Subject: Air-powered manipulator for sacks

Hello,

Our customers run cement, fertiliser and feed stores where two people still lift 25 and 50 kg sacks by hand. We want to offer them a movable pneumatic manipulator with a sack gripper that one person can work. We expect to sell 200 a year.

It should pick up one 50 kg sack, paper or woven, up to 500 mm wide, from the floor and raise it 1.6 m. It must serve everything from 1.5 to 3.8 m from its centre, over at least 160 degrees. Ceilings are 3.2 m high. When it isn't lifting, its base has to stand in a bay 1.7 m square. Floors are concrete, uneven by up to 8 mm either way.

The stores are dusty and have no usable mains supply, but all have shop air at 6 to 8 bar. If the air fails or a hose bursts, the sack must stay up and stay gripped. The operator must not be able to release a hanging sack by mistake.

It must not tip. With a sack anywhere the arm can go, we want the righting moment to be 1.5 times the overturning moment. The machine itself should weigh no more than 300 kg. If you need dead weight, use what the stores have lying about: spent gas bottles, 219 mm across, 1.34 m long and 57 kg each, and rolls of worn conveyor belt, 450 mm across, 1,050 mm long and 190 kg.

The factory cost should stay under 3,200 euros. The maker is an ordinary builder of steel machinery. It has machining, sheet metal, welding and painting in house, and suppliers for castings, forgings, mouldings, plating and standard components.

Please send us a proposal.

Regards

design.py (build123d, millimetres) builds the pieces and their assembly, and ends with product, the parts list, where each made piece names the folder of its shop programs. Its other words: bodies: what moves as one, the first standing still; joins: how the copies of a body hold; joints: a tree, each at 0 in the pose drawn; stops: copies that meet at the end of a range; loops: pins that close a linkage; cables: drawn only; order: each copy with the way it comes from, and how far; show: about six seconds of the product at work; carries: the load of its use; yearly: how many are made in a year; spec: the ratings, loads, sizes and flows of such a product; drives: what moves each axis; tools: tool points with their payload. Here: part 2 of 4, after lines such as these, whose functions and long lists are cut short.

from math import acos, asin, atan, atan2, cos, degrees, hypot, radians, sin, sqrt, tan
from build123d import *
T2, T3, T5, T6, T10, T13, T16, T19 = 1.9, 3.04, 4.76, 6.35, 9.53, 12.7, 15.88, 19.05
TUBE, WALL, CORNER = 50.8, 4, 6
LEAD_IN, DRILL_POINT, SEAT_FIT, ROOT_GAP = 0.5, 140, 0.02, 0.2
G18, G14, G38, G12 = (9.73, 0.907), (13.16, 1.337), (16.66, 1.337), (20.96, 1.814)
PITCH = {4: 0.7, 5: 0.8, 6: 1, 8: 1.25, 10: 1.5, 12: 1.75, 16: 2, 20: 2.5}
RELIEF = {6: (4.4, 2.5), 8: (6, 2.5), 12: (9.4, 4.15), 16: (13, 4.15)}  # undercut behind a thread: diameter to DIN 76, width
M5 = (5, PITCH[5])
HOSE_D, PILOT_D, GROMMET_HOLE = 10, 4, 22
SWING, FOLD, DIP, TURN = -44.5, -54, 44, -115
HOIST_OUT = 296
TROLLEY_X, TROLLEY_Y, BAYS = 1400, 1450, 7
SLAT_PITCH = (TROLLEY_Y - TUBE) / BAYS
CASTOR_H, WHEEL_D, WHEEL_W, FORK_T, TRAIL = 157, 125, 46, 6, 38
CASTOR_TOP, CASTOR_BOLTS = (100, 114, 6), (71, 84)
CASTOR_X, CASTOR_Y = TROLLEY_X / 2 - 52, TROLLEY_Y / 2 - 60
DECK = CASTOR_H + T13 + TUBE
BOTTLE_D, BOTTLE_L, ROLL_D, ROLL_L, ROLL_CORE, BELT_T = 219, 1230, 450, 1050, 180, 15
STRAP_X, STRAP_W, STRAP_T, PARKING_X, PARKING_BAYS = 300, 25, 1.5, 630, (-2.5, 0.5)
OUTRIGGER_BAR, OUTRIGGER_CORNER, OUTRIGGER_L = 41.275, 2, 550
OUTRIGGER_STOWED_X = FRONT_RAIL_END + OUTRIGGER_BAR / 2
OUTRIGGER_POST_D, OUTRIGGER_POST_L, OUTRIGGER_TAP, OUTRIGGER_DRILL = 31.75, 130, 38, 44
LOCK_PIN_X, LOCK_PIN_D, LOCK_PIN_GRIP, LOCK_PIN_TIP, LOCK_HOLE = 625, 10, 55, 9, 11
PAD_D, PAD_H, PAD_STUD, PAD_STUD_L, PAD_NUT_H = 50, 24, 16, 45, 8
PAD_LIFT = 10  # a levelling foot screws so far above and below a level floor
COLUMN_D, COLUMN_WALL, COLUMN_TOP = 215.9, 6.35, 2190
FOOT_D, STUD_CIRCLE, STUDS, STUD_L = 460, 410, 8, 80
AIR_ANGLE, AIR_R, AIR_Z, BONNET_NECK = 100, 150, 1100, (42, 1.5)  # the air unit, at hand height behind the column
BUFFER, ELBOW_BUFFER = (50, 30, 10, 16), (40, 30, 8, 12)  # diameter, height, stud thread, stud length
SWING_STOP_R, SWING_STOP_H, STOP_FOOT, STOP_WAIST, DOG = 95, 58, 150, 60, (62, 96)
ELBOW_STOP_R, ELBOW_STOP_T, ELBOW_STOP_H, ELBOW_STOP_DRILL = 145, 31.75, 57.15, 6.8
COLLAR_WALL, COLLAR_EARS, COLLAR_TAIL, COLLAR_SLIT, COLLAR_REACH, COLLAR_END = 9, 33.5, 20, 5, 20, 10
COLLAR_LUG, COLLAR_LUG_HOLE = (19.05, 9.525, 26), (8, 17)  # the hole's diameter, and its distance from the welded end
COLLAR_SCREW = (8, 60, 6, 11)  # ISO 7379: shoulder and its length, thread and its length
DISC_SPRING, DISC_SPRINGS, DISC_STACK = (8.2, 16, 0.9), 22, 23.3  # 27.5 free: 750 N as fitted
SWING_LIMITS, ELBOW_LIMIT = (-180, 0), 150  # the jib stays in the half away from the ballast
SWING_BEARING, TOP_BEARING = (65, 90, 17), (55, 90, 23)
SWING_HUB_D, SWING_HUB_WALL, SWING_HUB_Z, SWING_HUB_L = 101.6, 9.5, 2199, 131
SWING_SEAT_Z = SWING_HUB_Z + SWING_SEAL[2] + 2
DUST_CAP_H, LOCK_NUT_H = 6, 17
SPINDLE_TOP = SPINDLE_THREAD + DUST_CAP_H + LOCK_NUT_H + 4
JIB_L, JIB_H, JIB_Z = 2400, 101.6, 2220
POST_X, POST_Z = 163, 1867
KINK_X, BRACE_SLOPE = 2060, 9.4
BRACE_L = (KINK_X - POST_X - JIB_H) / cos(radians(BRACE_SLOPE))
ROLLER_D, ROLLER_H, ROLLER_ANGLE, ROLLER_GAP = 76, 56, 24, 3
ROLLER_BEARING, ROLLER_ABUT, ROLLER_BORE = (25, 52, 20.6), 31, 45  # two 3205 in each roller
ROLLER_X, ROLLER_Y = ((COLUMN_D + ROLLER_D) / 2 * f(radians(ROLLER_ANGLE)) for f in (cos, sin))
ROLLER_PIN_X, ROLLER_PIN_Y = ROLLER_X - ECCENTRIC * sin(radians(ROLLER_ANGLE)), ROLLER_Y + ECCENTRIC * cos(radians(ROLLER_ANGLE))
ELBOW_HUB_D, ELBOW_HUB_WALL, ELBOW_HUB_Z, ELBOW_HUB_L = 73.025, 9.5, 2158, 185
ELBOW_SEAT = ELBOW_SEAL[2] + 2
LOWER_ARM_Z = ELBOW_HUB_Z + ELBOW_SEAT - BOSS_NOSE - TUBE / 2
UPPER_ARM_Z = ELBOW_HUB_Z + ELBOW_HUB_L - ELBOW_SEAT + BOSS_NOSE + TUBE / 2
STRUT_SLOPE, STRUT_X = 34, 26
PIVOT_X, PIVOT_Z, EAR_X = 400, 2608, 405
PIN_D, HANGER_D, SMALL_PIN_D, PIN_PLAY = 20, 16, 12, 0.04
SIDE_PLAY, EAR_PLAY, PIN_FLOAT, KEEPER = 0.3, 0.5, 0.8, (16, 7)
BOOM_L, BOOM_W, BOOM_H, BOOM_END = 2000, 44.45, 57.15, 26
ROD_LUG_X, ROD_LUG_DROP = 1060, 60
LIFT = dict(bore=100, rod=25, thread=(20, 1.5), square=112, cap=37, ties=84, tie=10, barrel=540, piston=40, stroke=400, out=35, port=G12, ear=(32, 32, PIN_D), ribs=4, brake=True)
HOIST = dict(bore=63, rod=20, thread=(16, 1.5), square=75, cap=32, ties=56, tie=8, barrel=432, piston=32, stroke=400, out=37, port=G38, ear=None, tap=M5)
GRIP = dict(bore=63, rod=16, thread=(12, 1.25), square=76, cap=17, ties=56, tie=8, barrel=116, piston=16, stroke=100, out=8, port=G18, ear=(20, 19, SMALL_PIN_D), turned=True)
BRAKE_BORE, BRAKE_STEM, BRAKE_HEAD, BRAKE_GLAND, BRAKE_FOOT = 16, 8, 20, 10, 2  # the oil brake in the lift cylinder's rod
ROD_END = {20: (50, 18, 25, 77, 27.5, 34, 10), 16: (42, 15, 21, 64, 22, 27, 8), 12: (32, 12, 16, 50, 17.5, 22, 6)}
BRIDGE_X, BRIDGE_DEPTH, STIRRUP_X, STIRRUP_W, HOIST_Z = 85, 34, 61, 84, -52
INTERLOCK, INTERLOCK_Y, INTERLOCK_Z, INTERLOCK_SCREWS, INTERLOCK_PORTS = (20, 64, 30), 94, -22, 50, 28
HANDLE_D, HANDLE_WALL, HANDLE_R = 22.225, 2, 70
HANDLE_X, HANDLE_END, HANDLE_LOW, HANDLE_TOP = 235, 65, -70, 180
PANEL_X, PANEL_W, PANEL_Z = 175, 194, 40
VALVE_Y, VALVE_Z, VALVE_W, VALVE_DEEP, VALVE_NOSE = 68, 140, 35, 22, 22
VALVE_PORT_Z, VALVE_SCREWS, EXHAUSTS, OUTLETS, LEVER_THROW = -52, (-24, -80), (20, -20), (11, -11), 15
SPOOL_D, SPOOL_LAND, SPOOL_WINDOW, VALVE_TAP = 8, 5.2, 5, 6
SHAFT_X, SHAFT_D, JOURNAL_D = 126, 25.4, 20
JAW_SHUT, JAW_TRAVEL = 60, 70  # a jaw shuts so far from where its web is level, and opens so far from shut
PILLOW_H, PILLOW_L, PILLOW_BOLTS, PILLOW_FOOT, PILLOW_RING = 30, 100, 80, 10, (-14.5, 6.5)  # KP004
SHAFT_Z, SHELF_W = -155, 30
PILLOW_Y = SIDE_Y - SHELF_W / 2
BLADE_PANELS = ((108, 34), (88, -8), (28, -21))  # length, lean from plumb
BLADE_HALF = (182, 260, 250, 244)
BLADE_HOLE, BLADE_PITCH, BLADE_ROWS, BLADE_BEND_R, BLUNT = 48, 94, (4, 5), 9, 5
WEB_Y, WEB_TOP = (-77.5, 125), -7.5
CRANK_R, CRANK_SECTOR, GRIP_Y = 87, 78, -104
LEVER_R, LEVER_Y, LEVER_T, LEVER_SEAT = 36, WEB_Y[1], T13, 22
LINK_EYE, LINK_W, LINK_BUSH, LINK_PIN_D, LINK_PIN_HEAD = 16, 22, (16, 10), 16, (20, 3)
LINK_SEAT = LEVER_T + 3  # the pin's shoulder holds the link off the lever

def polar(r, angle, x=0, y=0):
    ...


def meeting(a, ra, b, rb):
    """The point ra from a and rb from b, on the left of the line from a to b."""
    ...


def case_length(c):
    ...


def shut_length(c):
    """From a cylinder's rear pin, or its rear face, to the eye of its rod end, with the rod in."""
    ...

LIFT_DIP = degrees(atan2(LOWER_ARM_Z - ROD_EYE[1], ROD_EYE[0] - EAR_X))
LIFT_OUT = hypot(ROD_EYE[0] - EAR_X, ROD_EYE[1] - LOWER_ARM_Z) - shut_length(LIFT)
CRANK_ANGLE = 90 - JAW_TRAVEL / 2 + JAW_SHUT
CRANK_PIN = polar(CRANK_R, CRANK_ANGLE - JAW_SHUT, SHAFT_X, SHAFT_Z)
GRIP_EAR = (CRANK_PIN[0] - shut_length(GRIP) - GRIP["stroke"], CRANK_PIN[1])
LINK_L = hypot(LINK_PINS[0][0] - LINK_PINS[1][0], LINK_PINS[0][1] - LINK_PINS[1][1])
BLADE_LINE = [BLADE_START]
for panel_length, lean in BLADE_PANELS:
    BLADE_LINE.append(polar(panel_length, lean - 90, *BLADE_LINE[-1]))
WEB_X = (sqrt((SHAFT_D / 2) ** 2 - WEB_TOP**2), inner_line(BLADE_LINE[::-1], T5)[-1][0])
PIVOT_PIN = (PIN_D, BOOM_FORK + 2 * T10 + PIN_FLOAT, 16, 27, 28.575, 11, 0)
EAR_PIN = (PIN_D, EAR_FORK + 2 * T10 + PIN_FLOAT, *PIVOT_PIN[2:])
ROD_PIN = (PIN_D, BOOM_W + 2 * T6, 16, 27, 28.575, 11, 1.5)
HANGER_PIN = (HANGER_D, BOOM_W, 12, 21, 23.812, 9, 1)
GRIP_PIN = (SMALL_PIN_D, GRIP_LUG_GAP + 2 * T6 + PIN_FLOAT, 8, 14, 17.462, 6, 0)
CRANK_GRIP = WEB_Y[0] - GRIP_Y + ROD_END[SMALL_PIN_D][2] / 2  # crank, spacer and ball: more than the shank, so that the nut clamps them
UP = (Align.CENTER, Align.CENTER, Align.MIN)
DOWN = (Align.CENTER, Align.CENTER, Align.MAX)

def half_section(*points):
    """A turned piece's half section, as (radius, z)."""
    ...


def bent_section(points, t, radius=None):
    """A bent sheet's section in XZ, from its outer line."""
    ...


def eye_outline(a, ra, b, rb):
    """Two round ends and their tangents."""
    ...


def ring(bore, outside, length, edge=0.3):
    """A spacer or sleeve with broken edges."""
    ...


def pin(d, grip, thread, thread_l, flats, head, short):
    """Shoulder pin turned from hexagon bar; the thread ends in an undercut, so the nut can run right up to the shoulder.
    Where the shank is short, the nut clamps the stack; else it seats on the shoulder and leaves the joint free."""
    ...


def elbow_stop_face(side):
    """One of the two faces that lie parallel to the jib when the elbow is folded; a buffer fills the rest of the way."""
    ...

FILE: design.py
def make_valve_panel():
    top = HANDLE_TOP + T3 / 2
    with BuildPart() as panel:
        extrude(bent_section([(HANDLE_X - HANDLE_D / 2, top), (PANEL_X, top), (PANEL_X, PANEL_Z)], T3), amount=PANEL_W / 2, both=True)
        with BuildSketch(Plane.YZ.offset(PANEL_X)):
            with Locations((VALVE_Y, VALVE_Z), (-VALVE_Y, VALVE_Z)):
                Circle(VALVE_NOSE / 2 + 0.25)
                with Locations(*[(0, z) for z in VALVE_SCREWS]):
                    Circle(4.5 / 2)
        extrude(amount=T3, mode=Mode.SUBTRACT)
        fillet(panel.edges().filter_by(Axis.X).group_by(Axis.Z)[0], BLUNT)
    return panel.part


# ---------------------------------------------------------------- Jaws
def make_jaw_blade():
    """Three flats: the first widens from the web, the other two narrow to the lip."""
    backs = [0, *[(BLADE_BEND_R + T5) * tan(radians(a[1] - b[1]) / 2) for a, b in zip(BLADE_PANELS, BLADE_PANELS[1:])], 0]
    with BuildPart() as blade:
        extrude(bent_section(BLADE_LINE[::-1], T5, BLADE_BEND_R), amount=max(BLADE_HALF), both=True)
        for k, (length, lean) in enumerate(BLADE_PANELS):
            c, s = cos(radians(lean)), sin(radians(lean))
            face = Plane((BLADE_LINE[k][0], 0, BLADE_LINE[k][1]), x_dir=(s, 0, -c), z_dir=(c, 0, s))
            start, end, wide = backs[k], length - backs[k + 1], max(BLADE_HALF) + 1
            edge = [(start, BLADE_HALF[k]), (end, BLADE_HALF[k + 1])]
            edge = [(-1, BLADE_HALF[0]), *edge, (end, wide), (-1, wide)] if k == 0 else [(start, wide), *edge, (length + 2, BLADE_HALF[k + 1]), (length + 2, wide)]
            with BuildSketch(face.offset(1)):
                Polygon(*edge, align=None)
                mirror(about=Plane.XZ)
                if k < len(BLADE_ROWS):
                    with Locations((length / 2, 0)):
                        with GridLocations(0, BLADE_PITCH, 1, BLADE_ROWS[k]):
                            Circle(BLADE_HOLE / 2)
            extrude(amount=-T5 - 3, mode=Mode.SUBTRACT)
        corners = blade.edges().filter_by(lambda e: e.geom_type == GeomType.LINE and abs(e.length - T5) < 0.01).group_by(Axis.Z)
        fillet(corners[0] + corners[-1], BLUNT)
    return blade.part


def make_jaw_web():
    with BuildPart() as web:
        with BuildSketch():
            Rectangle(WEB_X[1] - WEB_X[0], WEB_Y[1] - WEB_Y[0], align=(Align.MIN, Align.MIN))
        extrude(amount=T6)
    return web.part


def make_jaw_shaft():
    """Alike at both ends: a shoulder and a seat for the link lever, with room for its outer fillet, and then the journal."""
    shoulder, end, r = PILLOW_Y + PILLOW_RING[0] - 1, PILLOW_Y + PILLOW_RING[1] + 1, JOURNAL_D / 2 - 0.01
    half = [(SHAFT_D / 2, LEVER_Y), (LEVER_SEAT / 2, LEVER_Y), (LEVER_SEAT / 2, shoulder - LEAD_IN), (LEVER_SEAT / 2 - LEAD_IN, shoulder), (r, shoulder), (r, end - 1), (r - 1, end), (0, end)]
    with BuildPart() as shaft:
        revolve(half_section(*[(x, -z) for x, z in half[::-1]], *half), Axis.Z)
    return shaft.part


def make_jaw_crank():
    eye = polar(CRANK_R, CRANK_ANGLE)
    with BuildPart() as crank:
        with BuildSketch():
            with BuildLine():
                Polyline(polar(CRANK_SECTOR, CRANK_ANGLE), (0, 0), (0, WEB_TOP - T6), polar(CRANK_SECTOR, -10))
                ThreePointArc(polar(CRANK_SECTOR, -10), polar(CRANK_SECTOR, 45), polar(CRANK_SECTOR, CRANK_ANGLE))
            make_face()
            add(eye_outline((0, 0), 24, eye, 16))
            Circle(SHAFT_D / 2 + 0.15, mode=Mode.SUBTRACT)
            with Locations(eye):
                Circle(SMALL_PIN_D / 2, mode=Mode.SUBTRACT)
        extrude(amount=T10)
    return crank.part


def make_grip_pin():
    return pin(*GRIP_PIN)


def make_crank_spacer():
    return ring(SMALL_PIN_D + 0.2, 17, WEB_Y[0] - T10 - GRIP_Y - ROD_END[SMALL_PIN_D][2] / 2)


def make_link_lever():
    """Stands against its shaft's shoulder, with a 4 mm fillet on each face."""
    with BuildPart() as lever:
        with BuildSketch():
            add(eye_outline((0, 0), 22, (LEVER_R, 0), LINK_EYE))
            Circle(LEVER_SEAT / 2 + 0.15, mode=Mode.SUBTRACT)
            with Locations((LEVER_R, 0)):
                Circle(LINK_PIN_D / 2, mode=Mode.SUBTRACT)
        extrude(amount=LEVER_T)
    return lever.part


def make_cross_link():
    """Joins a lever above one shaft to a lever below the other, so that the jaws mirror each other. Its waist passes the shafts and their welds."""
    with BuildPart() as link:
        with BuildSketch() as outline:
            Rectangle(LINK_L, LINK_W, align=(Align.MIN, Align.CENTER))
            with Locations((0, 0), (LINK_L, 0)):
                Circle(LINK_EYE)
            fillet(outline.vertices().filter_by(lambda v: abs(v.Y) > 1), 10)
            with Locations((0, 0), (LINK_L, 0)):
                Circle(LINK_BUSH[0] / 2, mode=Mode.SUBTRACT)
        extrude(amount=T10)
    return link.part


def make_link_bush():
    return ring(SMALL_PIN_D + 0.06, LINK_BUSH[0] + 0.05, LINK_BUSH[1])


CLIP_GROOVE = (LINK_SEAT + LINK_BUSH[1] + 0.4, 1.3, 9)  # from the head, width, diameter: DIN 6799 9


def make_link_pin():
    r, shank, (groove, width, root) = SMALL_PIN_D / 2, LINK_PIN_D / 2 + 0.02, CLIP_GROOVE
    rim, head, tip = LINK_PIN_HEAD[0] / 2, LINK_PIN_HEAD[1], groove + width + 3
    with BuildPart() as stud:
        revolve(half_section((0, -head), (rim - LEAD_IN, -head), (rim, LEAD_IN - head), (rim, 0), (shank, 0), (shank, LINK_SEAT - LEAD_IN), (shank - LEAD_IN, LINK_SEAT),
                             (r - 0.01, LINK_SEAT), (r - 0.01, tip - LEAD_IN), (r - LEAD_IN, tip), (0, tip)), Axis.Z)
        revolve(half_section((root / 2, groove), (r + 1, groove), (r + 1, groove + width), (root / 2, groove + width)), Axis.Z, mode=Mode.SUBTRACT)
    return stud.part


# ---------------------------------------------------------------- Standard fasteners
FLATS = {6: 10, 8: 13, 10: 16, 12: 18, 16: 24, 20: 30}
HEAD_H = {6: 4, 8: 5.3, 10: 6.4, 16: 10}
NUT_H = {6: 5.2, 8: 6.8, 10: 8.4, 12: 10.8, 16: 14.8}
WASHER = {6: (6.4, 12, 1.6), 8: (8.4, 16, 1.6), 10: (10.5, 20, 2), 12: (13, 24, 2.5), 16: (17, 30, 3)}


def hexagon(flats, height):
    """A hexagon with its corners turned off."""
    r, c = flats / 2, flats * 0.06
    with BuildPart() as nut:
        with BuildSketch():
            RegularPolygon(r, 6, major_radius=False)
        extrude(amount=height)
        revolve(half_section((0, 0), (r - 0.05, 0), (r * 1.2, c * 1.3), (r * 1.2, height - c * 1.3), (r - 0.05, height), (0, height)), Axis.Z, mode=Mode.INTERSECT)
    return nut.part


def make_bolt(d, length):
    with BuildPart() as bolt:
        add(hexagon(FLATS[d], HEAD_H[d]))
        Cylinder(d / 2, length, align=DOWN)
    return bolt.part


def make_cap_screw(d, length):
    with BuildPart() as screw:
        Cylinder({4: 7, 6: 10, 8: 13, 20: 30}[d] / 2, d, align=UP)
        Cylinder(d / 2, length, align=DOWN)
        with BuildSketch(Plane.XY.offset(d)):
            RegularPolygon({4: 3, 6: 5, 8: 6, 20: 17}[d] / 2, 6, major_radius=False)
        extrude(amount=-0.55 * d, mode=Mode.SUBTRACT)
    return screw.part


def make_shoulder_screw():
    """Its nut is tightened home on the shoulder, which fixes the springs' length: it can neither crush them nor break the collar's ears."""
    d, length, size, thread_l = COLLAR_SCREW
    neck, start = RELIEF[size][0] / 2, -length - RELIEF[size][1]
    with BuildPart() as screw:
        revolve(half_section((0, -length - thread_l), (size / 2, -length - thread_l), (size / 2, start), (neck, start), (neck, -length), (d / 2, -length), (d / 2, 0), (6.5, 0), (6.5, 5.5), (0, 5.5)), Axis.Z)
        with BuildSketch(Plane.XY.offset(5.5)):
            RegularPolygon(4 / 2, 6, major_radius=False)
        extrude(amount=-3.3, mode=Mode.SUBTRACT)
    return screw.part


def make_pan_screw(length):
    with BuildPart() as screw:
        revolve(half_section((0, -length), (2.5, -length), (2.5, 0), (4.75, 0), (4.75, 1.7), (2.85, 3.7), (0, 3.7)), Axis.Z)
        with BuildSketch(Plane.XY.offset(3.7)):
            Rectangle(4.6, 0.9)
            Rectangle(0.9, 4.6)
        extrude(amount=-2, mode=Mode.SUBTRACT)
    return screw.part


def make_nut(d, height=None, insert=0):
    height = height or NUT_H[d]
    with BuildPart() as nut:
        add(hexagon(FLATS[d], height))
        if insert:
            with Locations((0, 0, height)):
                Cone(0.47 * FLATS[d], 0.4 * FLATS[d], insert, align=UP)
        Hole(d / 2)
    return nut.part


def make_lock_nut(d):
    return make_nut(d, insert=0.3 * d)


def make_washer(d):
    return ring(*WASHER[d], 0)


def make_stud():
    with BuildPart() as stud:
        Cylinder(16 / 2, STUD_L, align=DOWN)
    return stud.part


def make_e_clip():
    with BuildPart() as clip:
        with BuildSketch():
            Circle(18.5 / 2)
            Circle(9 / 2, mode=Mode.SUBTRACT)
            Rectangle(10, 7.7, align=(Align.MIN, Align.CENTER), mode=Mode.SUBTRACT)
        extrude(amount=1.1)
    return clip.part


def make_bearing_nut():
    """GUK M55 x 2, with a nylon insert."""
    bore, rim = TOP_BEARING[0] / 2, 75 / 2
    with BuildPart() as nut:
        revolve(half_section((bore, 0), (rim - 4, 0), (rim, 2.5), (rim, 12), (rim - 5, LOCK_NUT_H), (bore, LOCK_NUT_H)), Axis.Z)
        with PolarLocations(rim, 4):
            Box(6, 7, LOCK_NUT_H, align=UP, mode=Mode.SUBTRACT)
    return nut.part


def make_disc_springs():
    """In series, as fitted."""
    (bore, outside, t), step = DISC_SPRING, DISC_STACK / DISC_SPRINGS
    edge = [(outside / 2 - (t / 2 if n % 2 == 0 else 0), n * step) for n in range(DISC_SPRINGS + 1)]
    with BuildPart() as stack:
        revolve(half_section((bore / 2, 0), *edge, (bore / 2, DISC_STACK)), Axis.Z)
    return stack.part


def make_buffer(d, height, stud, length):
    with BuildPart() as buffer:
        Cylinder(d / 2, height, align=UP)
        fillet(buffer.edges().sort_by(Axis.Z)[-1], 3)
        Cylinder(stud / 2, length, align=DOWN)
    return buffer.part


def make_grease_nipple():
    with BuildPart() as nipple:
        add(hexagon(7, 3))
        revolve(half_section((0, -5), (3, -5), (3, 0), (2, 3), (2, 5), (3.2, 6.5), (2, 9), (0, 9)), Axis.Z)
    return nipple.part


def make_tube_plug():
    with BuildPart() as plug:
        Cylinder(HANDLE_D / 2, 3, align=UP)
        fillet(plug.edges().sort_by(Axis.Z)[-1], 2)
        Cylinder(HANDLE_D / 2 - HANDLE_WALL + 0.02, 12, align=DOWN)
    return plug.part


# ---------------------------------------------------------------- Bearings, bought
def make_cone(bore, outside, width):
    """Inner ring and rollers of a tapered roller bearing; its back face is z = 0."""
    r = outside / 2
    with BuildPart() as cone:
        revolve(half_section((bore / 2, 1), (bore / 2 + 1, 0), (bore / 2 + 6, 0), (r - 2.02, 4.5), (r - 5.52, width - 1), (bore / 2 + 4, width - 1), (bore / 2 + 4, width), (bore / 2, width)), Axis.Z)
    return cone.part


def make_cup(bore, outside, width):
    r = outside / 2
    with BuildPart() as cup:
        revolve(half_section((r - 2, 4.5), (r, 4.5), (r, width - 1), (r - 1, width), (r - 5.5, width), (r - 5.5, width - 1)), Axis.Z)
    return cup.part


def make_lip_seal(bore, outside, width):
    a, b = bore / 2, outside / 2
    with BuildPart() as seal:
        revolve(half_section((a + 1, 0), (b, 0), (b, width), (b - 2, width), (b - 2, 2), (a + 2.5, 2), (a + 2.5, width - 1), (a, width - 1), (a, width - 3)), Axis.Z)
    return seal.part


def make_ball_inner():
    return ring(ROLLER_BEARING[0], 32, ROLLER_BEARING[2], LEAD_IN)


def make_ball_outer():
    return ring(32.1, *ROLLER_BEARING[1:], LEAD_IN)


def make_pillow_block():
    """Its axis is y, its foot on top."""
    with BuildPart() as block:
        with BuildSketch(Plane.XZ):
            Circle(26)
            Rectangle(50, PILLOW_H, align=(Align.CENTER, Align.MIN))
            Circle(28.1 / 2, mode=Mode.SUBTRACT)
        extrude(amount=PILLOW_RING[1], both=True)
        with Locations((0, 0, PILLOW_H)):
            Box(PILLOW_L, 20, PILLOW_FOOT, align=DOWN)
        with GridLocations(PILLOW_BOLTS, 0, 2, 1):
            Hole(9 / 2)
    return block.part


SET_SCREW = Plane((0, -JOURNAL_D / 2 - 5 + 0.01, 4), z_dir=(0, -1, 0))


def make_pillow_ring():
    """The insert's inner ring; z = 0 is the face of its collar."""
    with BuildPart() as inner:
        add(ring(JOURNAL_D, 28, PILLOW_RING[1] - PILLOW_RING[0], LEAD_IN))
        with Locations(SET_SCREW):
            Hole(5 / 2, 8)
    return inner.part


def make_set_screw():
    with BuildPart() as screw:
        Cylinder(5 / 2, 5, align=DOWN)
        with BuildSketch():
            RegularPolygon(2.5 / 2, 6, major_radius=False)
        extrude(amount=-2, mode=Mode.SUBTRACT)
    return screw.part


def make_rod_end(d):
    """The eye's axis is y, the shank points to -z."""
    head, width, ball, length, shank, collar, _ = ROD_END[d]
    with BuildPart() as end:
        with BuildSketch(Plane.XZ):
            Circle(head / 2)
        extrude(amount=width / 2, both=True)
        chamfer(end.edges().filter_by(GeomType.CIRCLE), 1.5)
        revolve(half_section((0, -head * 0.4), (width / 2 - 1.5, -head * 0.4), (shank / 2, -head * 0.58), (shank / 2, 9 - length), (collar / 2, 8 - length), (collar / 2, -length), (0, -length)), Axis.Z)
        Sphere(d * 0.89 + 0.04, mode=Mode.SUBTRACT)
        with Locations((0, 0, -length)):
            Cylinder(d / 2, 1.7 * d + 1, align=UP, mode=Mode.SUBTRACT)
    return end.part


def make_rod_ball(d):
    with BuildPart() as ball:
        Sphere(d * 0.89)
        Cylinder(d, ROD_END[d][2], mode=Mode.INTERSECT)
        Hole(d / 2)
    return ball.part


# ---------------------------------------------------------------- Air cylinders, bought: axis z, rear face z = 0, ports toward +y
def cylinder_cap(c, front):
    """One end cap with its spigot, cushion bore, port and tie rod holes; the barrel lies toward +z."""
    with BuildPart() as cap:
        with BuildSketch():
            RectangleRounded(c["square"], c["square"], 7)
        extrude(amount=c["cap"])
        with GridLocations(c["ties"], c["ties"], 2, 2):
            Hole(c["tie"] / 2)
        with Locations((0, 0, c["cap"])):
            Hole(c["rod"] / 2 + 4, c["cap"] * 0.7)
        with Locations(Plane((0, c["square"] / 2, c["cap"] / 2), z_dir=(0, 1, 0))):
            CounterBoreHole(3, c["port"][0] / 2, 12, c["square"] / 2)
        if c["cap"] > 30:
            with Locations(Plane((c["port"][0] / 2 + 7, c["square"] / 2, c["cap"] / 2), z_dir=(0, 1, 0))):
                Cylinder(4, 2, align=DOWN, mode=Mode.SUBTRACT)
                Cylinder(2.5, 2, align=DOWN)  # cushion needle
        if not front and "brake" in c:
            with Locations((0, 0, c["cap"])):
                Hole(BRAKE_STEM / 2, c["cap"] - BRAKE_FOOT)
        if front and "tap" in c:
            with Locations(Plane((c["square"] / 2, 0, c["cap"] / 2), z_dir=(1, 0, 0))):
                CounterBoreHole(1, c["tap"][0] / 2, TAP_THREAD + 2, c["square"] / 2)  # gauge port
        if front and "ribs" in c:
            with BuildSketch():
                RectangleRounded(c["square"] - 2 * c["ribs"], c["square"] - 2 * c["ribs"], 4)
                Circle(c["rod"] / 2 + 9 + c["ribs"], mode=Mode.SUBTRACT)
                with GridLocations(c["ties"], c["ties"], 2, 2):
                    RectangleRounded(c["square"] - c["ties"], c["square"] - c["ties"], c["tie"], mode=Mode.SUBTRACT)
                with PolarLocations(0, 4, angular_range=180):
                    Rectangle(2 * c["square"], c["ribs"], mode=Mode.SUBTRACT)
            extrude(amount=5, mode=Mode.SUBTRACT)
        if front:
            Cylinder(c["rod"] / 2 + 9, c["out"] * 0.55, align=DOWN)
            Hole(c["rod"] / 2 + 0.04)
            with Locations((0, 0, -c["out"] * 0.55)):
                Cylinder(c["rod"] / 2 + 4, 6, align=UP, mode=Mode.SUBTRACT)
        elif c["ear"]:
            reach, width, bore = c["ear"]
            with BuildSketch(Plane.XZ if c.get("turned") else Plane.YZ):
                with Locations((0, -reach)):
                    Circle(bore + 1)
                    Rectangle(2 * bore + 2, reach, align=(Align.CENTER, Align.MIN))
                    Circle(bore / 2 + 0.02, mode=Mode.SUBTRACT)
            extrude(amount=width / 2, both=True)
    return cap.part


def make_barrel(c):
    """Barrel and tie rods' length between the caps; where the stroke is shorter, a stop tube makes up the rest."""
    stop = c["barrel"] - c["piston"] - c["stroke"]
    with BuildPart() as barrel:
        Cylinder(c["bore"] / 2 + 3, c["barrel"], align=UP)
        Cylinder(c["bore"] / 2, c["barrel"] - stop, align=UP, mode=Mode.SUBTRACT)
        Hole(c["bore"] / 2 - 8)
    return barrel.part


def make_tie_rod(c):
    """From the front cap's face to the rear cap's tapped hole."""
    with BuildPart() as rod:
        Cylinder(c["tie"] / 2, c["cap"] + c["barrel"] + 10, align=DOWN)
        add(hexagon(1.5 * c["tie"], 3))
        with Locations((0, 0, 3)):
            Hole(0.35 * c["tie"], 3)
    return rod.part


def rod_length(c):
    return c["barrel"] + c["cap"] + c["out"]


def thread_length(c):
    return ROD_END[c["thread"][0]][6] + 1.5 * c["thread"][0]


def make_piston_rod(c):
    """Piston with its seal groove and cushion sleeves, rod and thread; the piston's rear face is z = 0."""
    r, piston, sleeve, tip = c["bore"] / 2 - 0.1, c["piston"], c["rod"] / 2 + 3.5, rod_length(c) + thread_length(c)
    cushion = c["cap"] * 0.55
    with BuildPart() as rod:
        revolve(half_section(
            (0, -cushion), (sleeve - 1, -cushion), (sleeve, 0), (r, 0), (r, piston * 0.3), (r - 5, piston * 0.3), (r - 5, piston * 0.7), (r, piston * 0.7), (r, piston),
            (sleeve, piston), (sleeve - 1, piston + cushion), (c["rod"] / 2, piston + cushion), (c["rod"] / 2, rod_length(c)), (c["thread"][0] / 2, rod_length(c)), (c["thread"][0] / 2, tip), (0, tip)), Axis.Z)
        if "brake" in c:
            gland, end = BRAKE_STEM / 2 + 0.05, rod_length(c) - 2 * c["thread"][0]
            revolve(half_section((0, -cushion), (gland, -cushion), (gland, BRAKE_GLAND), (BRAKE_BORE / 2, BRAKE_GLAND), (BRAKE_BORE / 2, end), (0, end)), Axis.Z, mode=Mode.SUBTRACT)
    return rod.part

def make_brake_plunger(c):
    """Is screwed into the rear cap and runs in the oil that fills the hollow rod. Its head holds a flow regulator for the way out and a check valve for the way in;
    a sprung piston at the bore's far end makes up the stem's volume."""
    stem, r, neck = BRAKE_STEM / 2, BRAKE_BORE / 2 - 0.05, c["cap"] + c["stroke"] + 2 * BRAKE_GLAND
    with BuildPart() as plunger:
        revolve(half_section((0, BRAKE_FOOT), (stem, BRAKE_FOOT), (stem, neck), (r, neck), (r, neck + BRAKE_HEAD), (0, neck + BRAKE_HEAD)), Axis.Z)
    return plunger.part


def make_piston_seal(c):
    return ring(c["bore"] - 10.2, c["bore"], c["piston"] * 0.4, 0)


def make_rod_seal(c):
    return ring(c["rod"], c["rod"] + 8, 6, 0)


# ---------------------------------------------------------------- Air fittings, bought: the seat is z = 0, the thread points to -z
ELBOW_RISE, ELBOW_REACH, SOCKET, FITTING_THREAD = 21, 26, 12, 8
SPLIT_L, SPLIT_GAP, CHECK_L, BURST_H, PILOT_RISE, BUNDLE_PITCH = 48, 18, 66, 15, 42, 11
TAP_RISE, TAP_REACH, TAP_THREAD = 10, 18, 4


def release_collar(d=HOSE_D):
    """The groove behind a push-in socket's collar, whose mouth is z = 0."""
    with BuildPart() as groove:
        revolve(half_section((d / 2 + 1.2, -1.8), (d / 2 + 1.2, -3.4), (d / 2 + 3.9, -3.4), (d / 2 + 3.9, -1.8)), Axis.Z)
    return groove.part


def make_elbow_fitting(thread, pilot=False):
    """The hose goes in from +x, a pilot hose from +z."""
    with BuildPart() as fitting:
        add(hexagon(max(17, thread[0] + 3), 6))
        Cylinder(thread[0] / 2, FITTING_THREAD, align=DOWN)
        Cylinder(8, ELBOW_RISE, align=UP)
        with Locations((0, 0, ELBOW_RISE)):
            Sphere(8.6)
        with BuildSketch(Plane.YZ):
            with Locations((0, ELBOW_RISE)):
                Circle(8.2)
        extrude(amount=ELBOW_REACH)
        if pilot:
            Cylinder(5, PILOT_RISE, align=UP)
            with Locations((0, 0, PILOT_RISE)):
                CounterBoreHole(1.2, PILOT_D / 2, SOCKET, PILOT_RISE - ELBOW_RISE)
                add(release_collar(PILOT_D), mode=Mode.SUBTRACT)
        with Locations(Plane((ELBOW_REACH, 0, ELBOW_RISE), z_dir=(1, 0, 0))):
            CounterBoreHole(3.6, HOSE_D / 2, SOCKET, ELBOW_REACH + 4)
            add(release_collar(), mode=Mode.SUBTRACT)
        with Locations((0, 0, ELBOW_RISE)):
            Cylinder(3, ELBOW_RISE + FITTING_THREAD, align=DOWN, mode=Mode.SUBTRACT)
    return fitting.part


def make_tap_fitting():
    """Small elbow with an orifice."""
    with BuildPart() as fitting:
        add(hexagon(8, 3))
        Cylinder(M5[0] / 2, TAP_THREAD, align=DOWN)
        Cylinder(3.8, TAP_RISE, align=UP)
        with Locations((0, 0, TAP_RISE)):
            Sphere(5.2)
        with BuildSketch(Plane.YZ):
            with Locations((0, TAP_RISE)):
                Circle(4.8)
        extrude(amount=TAP_REACH)
        with Locations(Plane((TAP_REACH, 0, TAP_RISE), z_dir=(1, 0, 0))):
            CounterBoreHole(1.2, PILOT_D / 2, SOCKET, TAP_REACH + 1)
            add(release_collar(PILOT_D), mode=Mode.SUBTRACT)
        with Locations((0, 0, TAP_RISE)):
            Cylinder(0.5 / 2, TAP_RISE + TAP_THREAD, align=DOWN, mode=Mode.SUBTRACT)
    return fitting.part


def make_burst_valve(thread):
    """Screws into a cylinder's port and takes the throttle."""
    with BuildPart() as valve:
        add(hexagon(thread[0] + 6, BURST_H))
        Cylinder(thread[0] / 2, FITTING_THREAD, align=DOWN)
        with Locations((0, 0, BURST_H)):
            CounterBoreHole(3.5, thread[0] / 2, FITTING_THREAD + 2)
    return valve.part


def make_interlock():
    """Its back is x = 0, with two M4 holes."""
    deep, long, high = INTERLOCK
    with BuildPart() as valve:
        with Locations((0, 0, 10)):
            Box(deep, long, high, align=(Align.MIN, Align.CENTER, Align.MAX))
        with Locations(Plane((deep / 2, long / 2, 0), z_dir=(0, 1, 0))):
            Cylinder(7, 14, align=UP)
        with Locations(*[Plane((0, side * INTERLOCK_SCREWS / 2, 0), z_dir=(-1, 0, 0)) for side in (1, -1)]):
            Cylinder(4 / 2, 8, align=DOWN, mode=Mode.SUBTRACT)
        with Locations(*[Plane((deep / 2, side * INTERLOCK_PORTS / 2, 10 - high), z_dir=(0, 0, -1)) for side in (1, -1)]):
            CounterBoreHole(2.5, HOSE_D / 2, SOCKET, 17)
        with Locations(Plane((deep / 2, 0, -5.5), z_dir=(0, 1, 0))):
            Cylinder(2, INTERLOCK_PORTS, mode=Mode.SUBTRACT)
        with Locations(Plane((deep, 0, 0), z_dir=(1, 0, 0))):
            Hole(PILOT_D / 2, SOCKET)
    return valve.part


def make_silencer(thread):
    """Flat, of sintered bronze."""
    with BuildPart() as silencer:
        add(hexagon(thread[0] + 3, 5))
        Cylinder(thread[0] / 2, FITTING_THREAD, align=DOWN)
        Cylinder(thread[0] / 2, 7, align=UP)
    return silencer.part


def make_splitter():
    """Y fitting: one hose from +z, two from -z."""
    inlet, outlets = Plane.XY.offset(SPLIT_L / 2), [Plane((way * SPLIT_GAP / 2, 0, -SPLIT_L / 2), z_dir=(0, 0, -1)) for way in (1, -1)]
    with BuildPart() as splitter:
        with BuildSketch():
            SlotCenterToCenter(SPLIT_GAP, 14)
        extrude(amount=-8)
        with Locations((0, 0, -2)):
            Sphere(9)
        with Locations(inlet, *outlets):
            Cylinder(8.2, SPLIT_L / 2 - 3, align=DOWN)
            Cylinder(6.8, SPLIT_L / 2 + 1, align=DOWN)
            CounterBoreHole(3.5, HOSE_D / 2, SOCKET, SPLIT_L / 2 - 1)
            add(release_collar(), mode=Mode.SUBTRACT)
        with Locations((0, 0, -1)):
            Box(SPLIT_GAP, 5, 6, mode=Mode.SUBTRACT)
    return splitter.part


def make_check_valve():
    """In line, with a push-in socket at each end."""
    with BuildPart() as valve:
        Cylinder(7.5, CHECK_L)
        with Locations(*[(0, 0, z) for z in (7 - CHECK_L / 2, CHECK_L / 2 - 17)]):
            add(hexagon(17, 10))
        for face in (Plane.XY.reverse(), Plane.XY):
            with Locations(face.offset(CHECK_L / 2)):
                CounterBoreHole(3.5, HOSE_D / 2, SOCKET)
                add(release_collar(), mode=Mode.SUBTRACT)
    return valve.part


def make_hoist_throttle():
    """Throttle elbow with a pressure regulator round its stem."""
    with BuildPart() as fitting:
        add(make_elbow_fitting(G38))
        revolve(half_section((7, 6), (11.5, 6), (12, 6.5), (12, 14.5), (11.5, 15), (7, 15)), Axis.Z)
    return fitting.part


def make_union_elbow():
    """Hose to hose, from +x and from +z."""
    with BuildPart() as union:
        Sphere(8.6)
        for face in (Plane.XY, Plane.YZ):
            with Locations(face):
                Cylinder(8.2, ELBOW_RISE, align=UP)
        for face in (Plane.XY, Plane.YZ):
            with Locations(face.offset(ELBOW_RISE)):
                CounterBoreHole(3.6 if face == Plane.XY else 3.2, HOSE_D / 2, SOCKET, ELBOW_RISE + 4)
                add(release_collar(), mode=Mode.SUBTRACT)
    return union.part


def make_hose_stub(length):
    return ring(6.5, HOSE_D, length, 0)


SWIVEL_OUTLET = (34, 23)
SWIVEL_PORT, SWIVEL_CHAMBER = 5, (18, 8)  # the stem's cross hole and the head's ring chamber


def make_swivel_stem():
    """Rotary union: the hose from the spindle's bore plugs in underneath, and the air passes to the head at any angle."""
    with BuildPart() as stem:
        add(hexagon(27, 9))
        Cylinder(G12[0] / 2, 12, align=DOWN)
        Cylinder(6, 38, align=UP)
        with Locations((0, 0, 35)):
            Cylinder(9, 3, align=UP)
        with Locations(Plane((0, 0, -12), z_dir=(0, 0, -1))):
            CounterBoreHole(3.5, HOSE_D / 2, SOCKET, 38)
        with Locations(Plane.YZ):
            with Locations((0, SWIVEL_OUTLET[1])):
                Hole(SWIVEL_PORT / 2)
    return stem.part


def make_swivel_head():
    with BuildPart() as head:
        with Locations((0, 0, 9.1)):
            Cylinder(13, 25.8, align=UP)
        with BuildSketch(Plane.YZ):
            with Locations((0, SWIVEL_OUTLET[1])):
                Circle(8.5)
        extrude(amount=SWIVEL_OUTLET[0])
        Hole(6.04)
        with Locations((0, 0, SWIVEL_OUTLET[1])):
            Cylinder(SWIVEL_CHAMBER[0] / 2, SWIVEL_CHAMBER[1], mode=Mode.SUBTRACT)
        with Locations(Plane((SWIVEL_OUTLET[0], 0, SWIVEL_OUTLET[1]), z_dir=(1, 0, 0))):
            CounterBoreHole(3.5, HOSE_D / 2, SOCKET, SWIVEL_OUTLET[0])
    return head.part


def make_grommet(wall):
    r = GROMMET_HOLE / 2
    with BuildPart() as grommet:
        revolve(half_section((8.5, 2), (r + 3, 2), (r + 3, 0), (r, 0), (r, -wall), (r + 0.8, -wall), (r - 0.5, -wall - 3), (8.5, -wall - 3)), Axis.Z)
    return grommet.part


def make_tie(w, h):
    """Cable tie round a tube w by h and the hoses on top of it."""
    with BuildPart() as tie:
        for t, mode in ((1.2, Mode.ADD), (0, Mode.SUBTRACT)):
            a, b = w / 2 + t, h / 2 + t
            with BuildSketch(Plane.YZ) as loop:
                Polygon((-a, -b), (a, -b), (a, b - 1), (13 + t / 2, b + HOSE_D + 1), (-13 - t / 2, b + HOSE_D + 1), (-a, b - 1), align=None)
                fillet(loop.vertices(), CORNER + t)
            extrude(amount=2.4, both=True, mode=mode)
        with Locations((0, 0, -h / 2 - 1)):
            Box(7, 7, 5, align=DOWN)
    return tie.part


def make_hose_tie():
    """Cable tie round three hoses that lie side by side along z."""
    with BuildPart() as tie:
        with BuildSketch():
            SlotCenterToCenter(2 * BUNDLE_PITCH, HOSE_D + 3)
            SlotCenterToCenter(2 * BUNDLE_PITCH, HOSE_D + 0.6, mode=Mode.SUBTRACT)
        extrude(amount=1.8, both=True)
        with Locations((0, HOSE_D / 2 + 1, 0)):
            Box(6, 4, 6, align=(Align.CENTER, Align.MIN, Align.CENTER))
    return tie.part


# ---------------------------------------------------------------- Hand valves, bought: the origin is the lever's pivot, on the panel's back
def make_valve_body():
    """4H series, G1/4: supply and two exhausts toward +y, two outlets toward -y."""
    with BuildPart() as body:
        with Locations((-VALVE_DEEP / 2, 0, -16)):
            Box(VALVE_DEEP, VALVE_W, 72, align=DOWN)
        ports = [(1, 0, G14), *[(1, z, G18) for z in EXHAUSTS], *[(-1, z, G14) for z in OUTLETS]]
        for side, z, thread in ports:
            with Locations(Plane((-VALVE_DEEP / 2, side * VALVE_W / 2, VALVE_PORT_Z + z), z_dir=(0, side, 0))):
                Cylinder(thread[0] / 2, 10, align=DOWN, mode=Mode.SUBTRACT)
                Cylinder(SPOOL_WINDOW / 2, VALVE_W / 2, align=DOWN, mode=Mode.SUBTRACT)
        with Locations((-VALVE_DEEP / 2, 0, -16)):
            Cylinder(SPOOL_D / 2, 71, align=DOWN, mode=Mode.SUBTRACT)
        with Locations(*[Plane((0, 0, z), z_dir=(1, 0, 0)) for z in VALVE_SCREWS]):
            Cylinder(4 / 2, VALVE_TAP, align=DOWN, mode=Mode.SUBTRACT)
    return body.part


def make_valve_head():
    with BuildPart() as head:
        with Locations((-VALVE_DEEP / 2, 0, -16)):
            Box(VALVE_DEEP, VALVE_W, 38, align=UP)
        with BuildSketch(Plane.YZ):
            Circle(VALVE_NOSE / 2)
        extrude(amount=14)
        Sphere(7.05, mode=Mode.SUBTRACT)
        with BuildSketch(Plane.XZ):
            Polygon(*[polar(r, way * LEVER_THROW, *polar(3, way * (90 + LEVER_THROW))) for way, r in ((-1, 0), (-1, 20), (1, 20), (1, 0))], align=None)
        extrude(amount=3.05, both=True, mode=Mode.SUBTRACT)
        with Locations((-VALVE_DEEP / 2, 0, -16)):
            Cylinder(SPOOL_D / 2, 25, align=UP, mode=Mode.SUBTRACT)
        Box(VALVE_DEEP / 2, 3, 9, align=(Align.MAX, Align.CENTER, Align.CENTER), mode=Mode.SUBTRACT)
    return head.part


def make_valve_spool():
    """Its middle lands cover both outlets."""
    r = SPOOL_D / 2 - 0.01
    with BuildPart() as spool:
        revolve(half_section((0, -84), (r, -84), (r, -78), (1.5, -78), (1.5, -26), (r, -26), (r, -12), (3, -12), (3, 5), (0, 5)), Axis.Z)
        with Locations(*[(0, 0, VALVE_PORT_Z + z) for z in OUTLETS]):
            Cylinder(r, SPOOL_LAND)
        Cylinder(4.1 / 2, SPOOL_D, rotation=(0, 90, 0), mode=Mode.SUBTRACT)
    return spool.part


def make_valve_lever():
    with BuildPart() as lever:
        Sphere(7)
        with BuildSketch():
            with BuildLine():
                Polyline((80, 0), (0, 0), (0, 3), (20, 3), (20, 4.5), (72, 8))
                RadiusArc((72, 8), (80, 0), 8)
            make_face()
        revolve(axis=Axis.X)
        with BuildSketch(Plane.YZ):
            Circle(1)
        extrude(amount=-VALVE_DEEP / 2)
        with Locations((-VALVE_DEEP / 2, 0, 0)):
            Sphere(2)
    return lever.part


# ---------------------------------------------------------------- Air preparation, bought: the origin lies on the regulator's axis, at the ports' height
REGULATOR_W, REGULATOR_H, BONNET, BONNET_FLANGE, PANEL_NUT_H = 50, 44, (30, 1.5), 4, 6
REGULATOR_PORTS = [Plane((0, side * REGULATOR_W / 2, 0), z_dir=(0, side, 0)) for side in (-1, 1)]
GAUGE_PORT = Plane((REGULATOR_W / 2, 0, 0), z_dir=(1, 0, 0))


def make_regulator():
    """Filter-regulator with its guarded bowl; G1/4 in at -y, out at +y."""
    with BuildPart() as regulator:
        Box(REGULATOR_W, REGULATOR_W, REGULATOR_H)
        with Locations((0, 0, -REGULATOR_H / 2)):
            Cylinder(21, 70, align=DOWN)
        fillet(regulator.edges().sort_by(Axis.Z)[0], 10)
        with Locations((0, 0, -92)):
            Cylinder(5, 10, align=DOWN)
        with Locations((0, 0, -55)):
            with PolarLocations(21, 4, 45):
                Box(3, 8, 40, mode=Mode.SUBTRACT)
        with Locations(*REGULATOR_PORTS):
            CounterBoreHole(3.5, G14[0] / 2, 10, REGULATOR_W / 2)
        with Locations((0, 0, REGULATOR_H / 2)):
            Cylinder(BONNET[0] / 2, FITTING_THREAD, align=DOWN, mode=Mode.SUBTRACT)
        with Locations(GAUGE_PORT):
            CounterBoreHole(1, G18[0] / 2, 10, REGULATOR_W / 2)
        revolve(half_section((0, 0), (0, -88), (10, -88), (17, -81), (17, -22), (3, -22), (3, 0)), Axis.Z, mode=Mode.SUBTRACT)  # bowl
    return regulator.part


def make_regulator_knob():
    """Bonnet with its threaded neck, and the knob with its key lock."""
    neck = BONNET_NECK[0] / 2
    with BuildPart() as knob:
        revolve(half_section((0, -FITTING_THREAD), (BONNET[0] / 2, -FITTING_THREAD), (BONNET[0] / 2, 0), (24.5, 0), (24.5, BONNET_FLANGE), (neck, BONNET_FLANGE), (neck, 18),
                             (15, 18), (18, 22), (17, 48), (14, 51), (8, 51), (8, 54), (0, 54)), Axis.Z)
        with Locations((0, 0, 54)):
            Box(1.5, 8, 5, align=DOWN, mode=Mode.SUBTRACT)  # keyhole
    return knob.part


def make_panel_nut():
    with BuildPart() as nut:
        with BuildSketch():
            RegularPolygon(50 / 2, 8, major_radius=False)
            Circle(BONNET_NECK[0] / 2, mode=Mode.SUBTRACT)
        extrude(amount=PANEL_NUT_H)
    return nut.part


def make_gauge():
    with BuildPart() as gauge:
        revolve(half_section((0, -FITTING_THREAD), (G18[0] / 2, -FITTING_THREAD), (G18[0] / 2, 0), (6, 0), (6, 6), (20, 8), (20, 26), (18, 26), (18, 24), (0, 24)), Axis.Z)
    return gauge.part


def make_inlet_valve():
    """Lockable sleeve valve that vents the supply line, with the plug of the quick coupling."""
    with BuildPart() as valve:
        add(hexagon(17, 7))
        revolve(half_section((0, -FITTING_THREAD), (G14[0] / 2, -FITTING_THREAD), (G14[0] / 2, 7), (8, 7), (8, 12), (13, 12), (13, 40), (8, 40), (8, 52), (6.5, 52), (6.5, 60), (5, 61), (6.5, 64), (5.5, 66), (5.5, 72), (0, 72)), Axis.Z)
        Hole(3.5)
    return valve.part


# ---------------------------------------------------------------- Castors, feet and ballast, bought
def make_castor_top():
    with BuildPart() as top:
        with BuildSketch(Plane.XY.offset(CASTOR_H)):
            RectangleRounded(*CASTOR_TOP[:2], 8)
            with GridLocations(*CASTOR_BOLTS, 2, 2):
                Circle(11 / 2, mode=Mode.SUBTRACT)
        extrude(amount=-CASTOR_TOP[2])
        revolve(half_section((0, 131), (13, 131), (13, 134.9), (8, 134.9), (8, 146), (36, 146), (38, CASTOR_H - CASTOR_TOP[2]), (0, CASTOR_H - CASTOR_TOP[2])), Axis.Z)
    return top.part


def make_castor_fork():
    axle, legs = (-TRAIL, WHEEL_D / 2), WHEEL_W / 2 + 3 + FORK_T
    with BuildPart() as fork:
        with BuildSketch(Plane.XY.offset(135)):
            Circle(45)
            Circle(8.05, mode=Mode.SUBTRACT)
        extrude(amount=10.95)
        for x in (legs - FORK_T, -legs):
            with BuildSketch(Plane.YZ.offset(x)):
                Polygon((28, 136), (-24, 136), polar(17, 170, *axle), polar(17, -35, *axle), align=None)
                with Locations(axle):
                    Circle(17.2)
            extrude(amount=FORK_T)
        with BuildSketch(Plane.YZ):
            with Locations(axle):
                Circle(6)
        extrude(amount=legs, both=True)
        with Locations(*[Plane((side * legs, *axle), z_dir=(side, 0, 0)) for side in (1, -1)]):
            add(hexagon(18, 8))
        with BuildSketch(Plane.YZ):
            Polygon((-30, 136), (-30, 140), (-72, 136), (-98, 120), (-96, 117), (-70, 132), align=None)  # brake pedal
        extrude(amount=16, both=True)
    return fork.part


def make_castor_wheel():
    r, w = WHEEL_D / 2, WHEEL_W / 2
    half = [(6.05, w + 2.8), (20, w + 2.8), (22, 8), (r - 16, 8), (r - 13, w), (r - 3, w), (r, w - 4)]
    with BuildPart() as wheel:
        revolve(half_section(*[(x, -z) for x, z in half], *half[::-1]), Axis.Z)
    return wheel.part


def make_levelling_foot():
    """Its sole is z = 0."""
    r, stud, tip = PAD_D / 2, PAD_STUD / 2, PAD_H + PAD_STUD_L
    with BuildPart() as foot:
        revolve(half_section((0, 0), (r - 1, 0), (r, 1), (r, 5), (12, 14), (stud, 14), (stud, tip - 1), (stud - 1, tip), (0, tip)), Axis.Z)
        with Locations((0, 0, PAD_H - PAD_NUT_H)):
            add(hexagon(FLATS[PAD_STUD], PAD_NUT_H))
    return foot.part


def make_lock_pin():
    """Its head bears on z = 0."""
    r, tip = (LOCK_PIN_D - PIN_PLAY) / 2, -LOCK_PIN_GRIP - LOCK_PIN_TIP
    with BuildPart() as lock:
        revolve(half_section((0, tip), (r - 1.5, tip), (r, tip + 1.5), (r, 0), (9, 0), (9, 4), (6, 8), (6, 14), (13, 18), (13, 22), (4, 22), (4, 26), (0, 26)), Axis.Z)
    return lock.part


def make_bottle():
    """Spent 40 litre gas bottle, foot at x = 0, neck toward -x."""
    r = BOTTLE_D / 2
    with BuildPart() as bottle:
        with BuildSketch():
            with BuildLine():
                Polyline((-BOTTLE_L - 4, 38), (-BOTTLE_L - 45, 34), (-BOTTLE_L - 45, 16), (-BOTTLE_L - 110, 16), (-BOTTLE_L - 110, 0), (-18, 0), (-12, r - 45), (0, r - 25))
                RadiusArc((0, r - 25), (-25, r), -25)
                Line((-25, r), (120 - BOTTLE_L, r))
                TangentArc((120 - BOTTLE_L, r), (-BOTTLE_L - 4, 38), tangent=(-1, 0))
            make_face()
        revolve(axis=Axis.X)
    return bottle.part


def make_strap(rounds):
    """Ratchet strap drawn tight over rounds, each (y, z, radius), in clockwise order."""
    pairs = list(zip(rounds, rounds[1:] + rounds[:1]))
    normals = [degrees(atan2(b[1] - a[1], b[0] - a[0]) + acos((a[2] - b[2]) / hypot(b[0] - a[0], b[1] - a[1]))) for a, b in pairs]
    with BuildPart() as strap:
        with BuildSketch(Plane.YZ):
            for t, mode in ((STRAP_T, Mode.ADD), (0, Mode.SUBTRACT)):
                with BuildLine():
                    for (a, b), before, normal in zip(pairs, normals[-1:] + normals, normals):
                        ThreePointArc(*[polar(a[2] + t, angle, *a[:2]) for angle in (before, before - (before - normal) % 360 / 2, normal)])
                        Line(polar(a[2] + t, normal, *a[:2]), polar(b[2] + t, normal, *b[:2]))
                make_face(mode=mode)
        extrude(amount=STRAP_W / 2, both=True)
        ends = [polar(r + STRAP_T / 2, normals[1], y, z) for y, z, r in pairs[1]]
        with Locations(Plane((0, *[sum(values) / 2 for values in zip(*ends)]), x_dir=(1, 0, 0), z_dir=(0, *polar(1, normals[1])))):
            Box(STRAP_W + 10, 110, 28, align=UP)  # ratchet
    return strap.part


def make_belt_roll():
    r, core = ROLL_D / 2, ROLL_CORE / 2
    layers = [(core + n * BELT_T + dr, dz) for n in range(1, round((r - core) / BELT_T)) for dr, dz in ((-2, 0), (0, 3), (2, 0))]
    with BuildPart() as roll:
        revolve(half_section((core, 0), *layers, (r, 0), (r, ROLL_L), *[(x, ROLL_L - z) for x, z in layers[::-1]], (core, ROLL_L)), Axis.Z)
        with BuildSketch():
            with BuildLine():
                ThreePointArc((0, -core - 3), (core / 3, -core / 2), (0, 0))
                ThreePointArc((0, 0), (-core / 3, core / 2), (0, core + 3))
            trace(line_width=BELT_T)
            with Locations((r - 0.1, 0)):
                Rectangle(BELT_T, 130, align=(Align.MAX, Align.MIN))
        extrude(amount=ROLL_L)
    return roll.part


# ================================================================ Places
X, Y, Z = (1, 0, 0), (0, 1, 0), (0, 0, 1)
NX, NY, NZ = (-1, 0, 0), (0, -1, 0), (0, 0, -1)
SIDES = (-1, 1)


def seat(origin, z, x=None):
    return Plane(origin, x_dir=x, z_dir=z).location


def to_left(x, y, z):
    """A plate that stands in XZ, or a pin's head, toward -y."""
    return Pos(x, y, z) * Rot(90, 0, 0)


def to_right(x, y, z):
    return Pos(x, y, z) * Rot(-90, 0, 0)


def pair(x, gap, t, z):
    """Two plates or spacers t thick, with a gap between them."""
    return [to_left(x, -gap / 2, z), to_left(x, gap / 2 + t, z)]


def at(frame, point=(0, 0, 0)):
    return list((frame * Pos(*point)).position)


def way(frame, direction):
    return list(((frame * Pos(*direction)).position - frame.position).normalized())


def placed(piece, places, frame=Pos()):
    return [frame * place * piece for place in places]


FLOOR = Pos()
JIB = Rot(0, 0, SWING)
ELBOW = JIB * Pos(JIB_L, 0, 0) * Rot(0, 0, FOLD)
BOOM = ELBOW * Pos(PIVOT_X, 0, PIVOT_Z) * Rot(0, DIP, 0)
HANGER = BOOM * Pos(BOOM_L, 0, 0) * Rot(0, -DIP, 0)
HOOD = Pos(*HANGER.position) * Pos(0, 0, -shut_length(HOIST) - HOIST_OUT - HOIST_Z) * Rot(0, 0, TURN)
JAWS = [HOOD * Rot(0, 0, turn) * Pos(SHAFT_X, 0, SHAFT_Z) * Rot(0, JAW_SHUT, 0) for turn in (0, 180)]
LIFT_CASE = ELBOW * Pos(EAR_X, 0, LOWER_ARM_Z) * Rot(0, LIFT_DIP, 0) * seat((LIFT["ear"][0], 0, 0), X, Y)
HOIST_CASE = HOOD * Pos(0, 0, HOIST_Z)
GRIP_CASE = HOOD * seat((GRIP_EAR[0] + GRIP["ear"][0], GRIP_Y, GRIP_EAR[1]), X, NZ)
LIFT_ROD = LIFT_CASE * Pos(0, 0, LIFT["cap"] + LIFT_OUT) * Rot(0, 0, 90)
HOIST_ROD = HANGER * Pos(0, 0, HOIST["cap"] - shut_length(HOIST))
GRIP_ROD = GRIP_CASE * Pos(0, 0, GRIP["cap"] + GRIP["stroke"])


def front_cap(c):
    return Pos(0, 0, case_length(c)) * Rot(0, 180, 0)


def tie_rods(c):
    return [Pos(a * c["ties"] / 2, b * c["ties"] / 2, case_length(c)) for a in SIDES for b in SIDES]


def rod_seal(c):
    return Pos(0, 0, case_length(c) + c["out"] * 0.55 - 6)


def eye(c):
    end = ROD_END[c["thread"][0]]
    return Pos(0, 0, rod_length(c) + end[6] + end[3])


def port(c, front, outlet=Z):
    return seat((0, c["square"] / 2, case_length(c) - c["cap"] / 2 if front else c["cap"] / 2), Y, outlet)


RAIL_Y, RAIL_Z = (TROLLEY_Y - TUBE) / 2, DECK - TUBE / 2
CORNER_SIDES = [(a, b) for b in SIDES for a in SIDES]
CASTORS = [Pos(a * CASTOR_X, b * CASTOR_Y, 0) for a, b in CORNER_SIDES]
CASTOR_SCREWS = [castor * seat((a * CASTOR_BOLTS[0] / 2, b * CASTOR_BOLTS[1] / 2, CASTOR_H - CASTOR_TOP[2]), NZ) for castor in CASTORS for a in SIDES for b in SIDES]
OUTRIGGER_TURNS = [90 * a * b for a, b in CORNER_SIDES]  # from stowed, with the post along the side rail, to plumb
OUTRIGGERS = [seat((a * OUTRIGGER_STOWED_X, b * RAIL_Y, RAIL_Z), Z, (a, 0, 0)) * Rot(-turn, 0, 0) for (a, b), turn in zip(CORNER_SIDES, OUTRIGGER_TURNS)]
OUTRIGGER_POSTS = [outrigger * Pos(0, 0, -OUTRIGGER_BAR / 2 - OUTRIGGER_POST_L) for outrigger in OUTRIGGERS]
LOCK_PINS = [seat((a * LOCK_PIN_X, b * TROLLEY_Y / 2, RAIL_Z), (0, b, 0)) for a, b in CORNER_SIDES]
LOCK_PIN_OUT, PAD_DOWN = LOCK_PIN_GRIP + LOCK_PIN_TIP, 360 * PAD_LIFT / PITCH[PAD_STUD]
STUD_PLACES = [Rot(0, 0, (k + 0.5) * 360 / STUDS) * Pos(STUD_CIRCLE / 2, 0, 0) for k in range(STUDS)]
AIR_UNIT = Rot(0, 0, AIR_ANGLE)
REGULATOR = AIR_UNIT * Pos(AIR_R, 0, AIR_Z)
REGULATOR_IN = REGULATOR * REGULATOR_PORTS[0].location
REGULATOR_OUT = REGULATOR * seat((0, REGULATOR_W / 2, 0), Y, NZ)
BRACKET_Z = REGULATOR_H / 2 + BONNET_FLANGE


def slat_edge(bays, side):
    """The centre of the upper corner, on one side, of the slat or rail so many bays behind the column."""
    return bays * SLAT_PITCH + side * (TUBE / 2 - CORNER), DECK - CORNER


# The middle bottle is cradled between two slats. The rear one leans on it from the rear rail's inner edge, the front one from the column,
# and the roll lies in their hollow: the stack stands without its straps.
MIDDLE_BOTTLE = meeting(slat_edge(1.5, 1), BOTTLE_D / 2 + CORNER, slat_edge(2.5, -1), BOTTLE_D / 2 + CORNER)
REAR_BOTTLE = meeting(MIDDLE_BOTTLE, BOTTLE_D, slat_edge(BAYS / 2, -1), BOTTLE_D / 2 + CORNER)
FRONT_BOTTLE = ((COLUMN_D + BOTTLE_D) / 2, MIDDLE_BOTTLE[1] + sqrt(BOTTLE_D**2 - (MIDDLE_BOTTLE[0] - (COLUMN_D + BOTTLE_D) / 2) ** 2))
ROLL = meeting(MIDDLE_BOTTLE, (BOTTLE_D + ROLL_D) / 2, REAR_BOTTLE, (BOTTLE_D + ROLL_D) / 2)
STRAP_ROUNDS = [(*FRONT_BOTTLE, BOTTLE_D / 2), (*ROLL, ROLL_D / 2), (*REAR_BOTTLE, BOTTLE_D / 2),
                *[(y, DECK - TUBE + CORNER, CORNER) for y, _ in (slat_edge(BAYS / 2, 1), slat_edge(1.5, -1))]]
# The parking strap is stowed round four slats, beside the right rail
PARKING_ROUNDS = [(slat_edge(PARKING_BAYS[side > 0], side)[0], RAIL_Z + up * (TUBE / 2 - CORNER), CORNER) for side, up in ((1, 1), (1, -1), (-1, -1), (-1, 1))]

SWING_RANGE = [limit - SWING for limit in SWING_LIMITS]
ELBOW_RANGE = [-ELBOW_LIMIT - FOLD, ELBOW_LIMIT - FOLD]
STOP_Y = TUBE / 2 + T10 + BUFFER[1]
BUFFERS = [to_left(side * SWING_STOP_R, STOP_Y, COLUMN_TOP + SWING_STOP_H) for side in SIDES]
ELBOW_STOP = ELBOW * Pos(ELBOW_STOP_R, 0, LOWER_ARM_Z + TUBE / 2)
ELBOW_BUFFERS = [ELBOW_STOP * elbow_stop_face(side).location for side in (1, -1)]
COLLARS = [frame * Pos(0, 0, z) * Rot(0, 0, 180) for frame, z in ((FLOOR, COLUMN_TOP + COLLAR_LUG_HOLE[1]), (ELBOW, UPPER_ARM_Z - TUBE / 2 - COLLAR_LUG[0] / 2))]
EARS, TAILS = ([collar * Pos(side * (d / 2 + COLLAR_REACH), 0, 0) for collar, d in zip(COLLARS, (SWING_HUB_D, ELBOW_HUB_D))] for side in (1, -1))
HEAD_WASHERS, SPRING_WASHERS = ([ears * seat((0, side * COLLAR_EARS / 2, 0), (0, side, 0)) for ears in EARS] for side in SIDES)
COLLAR_LUGS = [tail * seat((0, COLLAR_TAIL / 2, 0), Y, x) for tail, x in zip(TAILS, (NX, Z))]
LUG_WASHERS = [lug * Pos(0, 0, COLLAR_LUG[1]) for lug in COLLAR_LUGS]
M6_WASHERS = [*[place * Pos(0, 0, WASHER[8][2] + DISC_STACK) for place in SPRING_WASHERS], *[tail * to_left(0, -COLLAR_TAIL / 2, 0) for tail in TAILS]]
HANGER_RANGE = [DIP - 90 - 25.4, DIP - 90 + 139.8]  # the rod end's shank meets the boom's top wall, or the end of its notch

SWING_BEARINGS = [Pos(0, 0, SWING_SEAT_Z), seat((0, 0, SWING_HUB_Z + SWING_HUB_L), NZ)]
ELBOW_BEARINGS = [Pos(0, 0, ELBOW_HUB_Z + ELBOW_SEAT), seat((0, 0, ELBOW_HUB_Z + ELBOW_HUB_L - ELBOW_SEAT), NZ)]
ELBOW_HUB = JIB * Pos(JIB_L, 0, 0)
SWIVEL = Pos(0, 0, COLUMN_TOP + SPINDLE_TOP)
ROLLERS = [JIB * Pos(ROLLER_X, side * ROLLER_Y, POST_Z) for side in SIDES]
ROLLER_PINS = [JIB * Pos(ROLLER_PIN_X, side * ROLLER_PIN_Y, POST_Z) for side in SIDES]
ROLLER_BEARINGS = [roller * Pos(0, 0, ROLLER_GAP + z) for roller in ROLLERS for z in (0, ROLLER_H - ROLLER_BEARING[2])]
JIB_TOP = JIB_Z + JIB_H
BRACE = Pos(POST_X + JIB_H, 0, JIB_Z - TUBE / 2 - BRACE_L * sin(radians(BRACE_SLOPE))) * Rot(0, -BRACE_SLOPE, 0)
STRUT = ELBOW * Pos(STRUT_X, 0, UPPER_ARM_Z + TUBE / 2) * Rot(0, -STRUT_SLOPE, 0)
STRUT_TIE = 120

# Pins across the arm and in the gripper: frame, x, middle, z, sizes
CROSS_PINS = {
    "pivot": (ELBOW, PIVOT_X, 0, PIVOT_Z, PIVOT_PIN), "ear": (ELBOW, EAR_X, 0, LOWER_ARM_Z, EAR_PIN),
    "rod": (BOOM, ROD_LUG_X, 0, -ROD_LUG_DROP, ROD_PIN), "hanger": (BOOM, BOOM_L, 0, 0, HANGER_PIN),
    "stay": (HOOD, GRIP_EAR[0], GRIP_Y, GRIP_EAR[1], GRIP_PIN), "crank": (HOOD, CRANK_PIN[0], WEB_Y[0] - CRANK_GRIP / 2, CRANK_PIN[1], (SMALL_PIN_D, CRANK_GRIP, *GRIP_PIN[2:]))}


def pin_end(name, head):
    """The arm's pins go in from the left, the gripper's from the right."""
    frame, x, y, z, sizes = CROSS_PINS[name]
    return frame * (to_left(x, y - sizes[1] / 2, z) if head != (frame is HOOD) else to_right(x, y + sizes[1] / 2, z))


def pin_head(name):
    return pin_end(name, True)


def pin_washer(name):
    return pin_end(name, False)


def pin_nut(name):
    return pin_washer(name) * Pos(0, 0, WASHER[CROSS_PINS[name][4][2]][2])


def keeper(name, turn):
    return pin_head(name) * Rot(0, 0, turn) * Pos(0, CROSS_PINS[name][4][4] / 2 + 0.2, -PIN_FLOAT / 2)
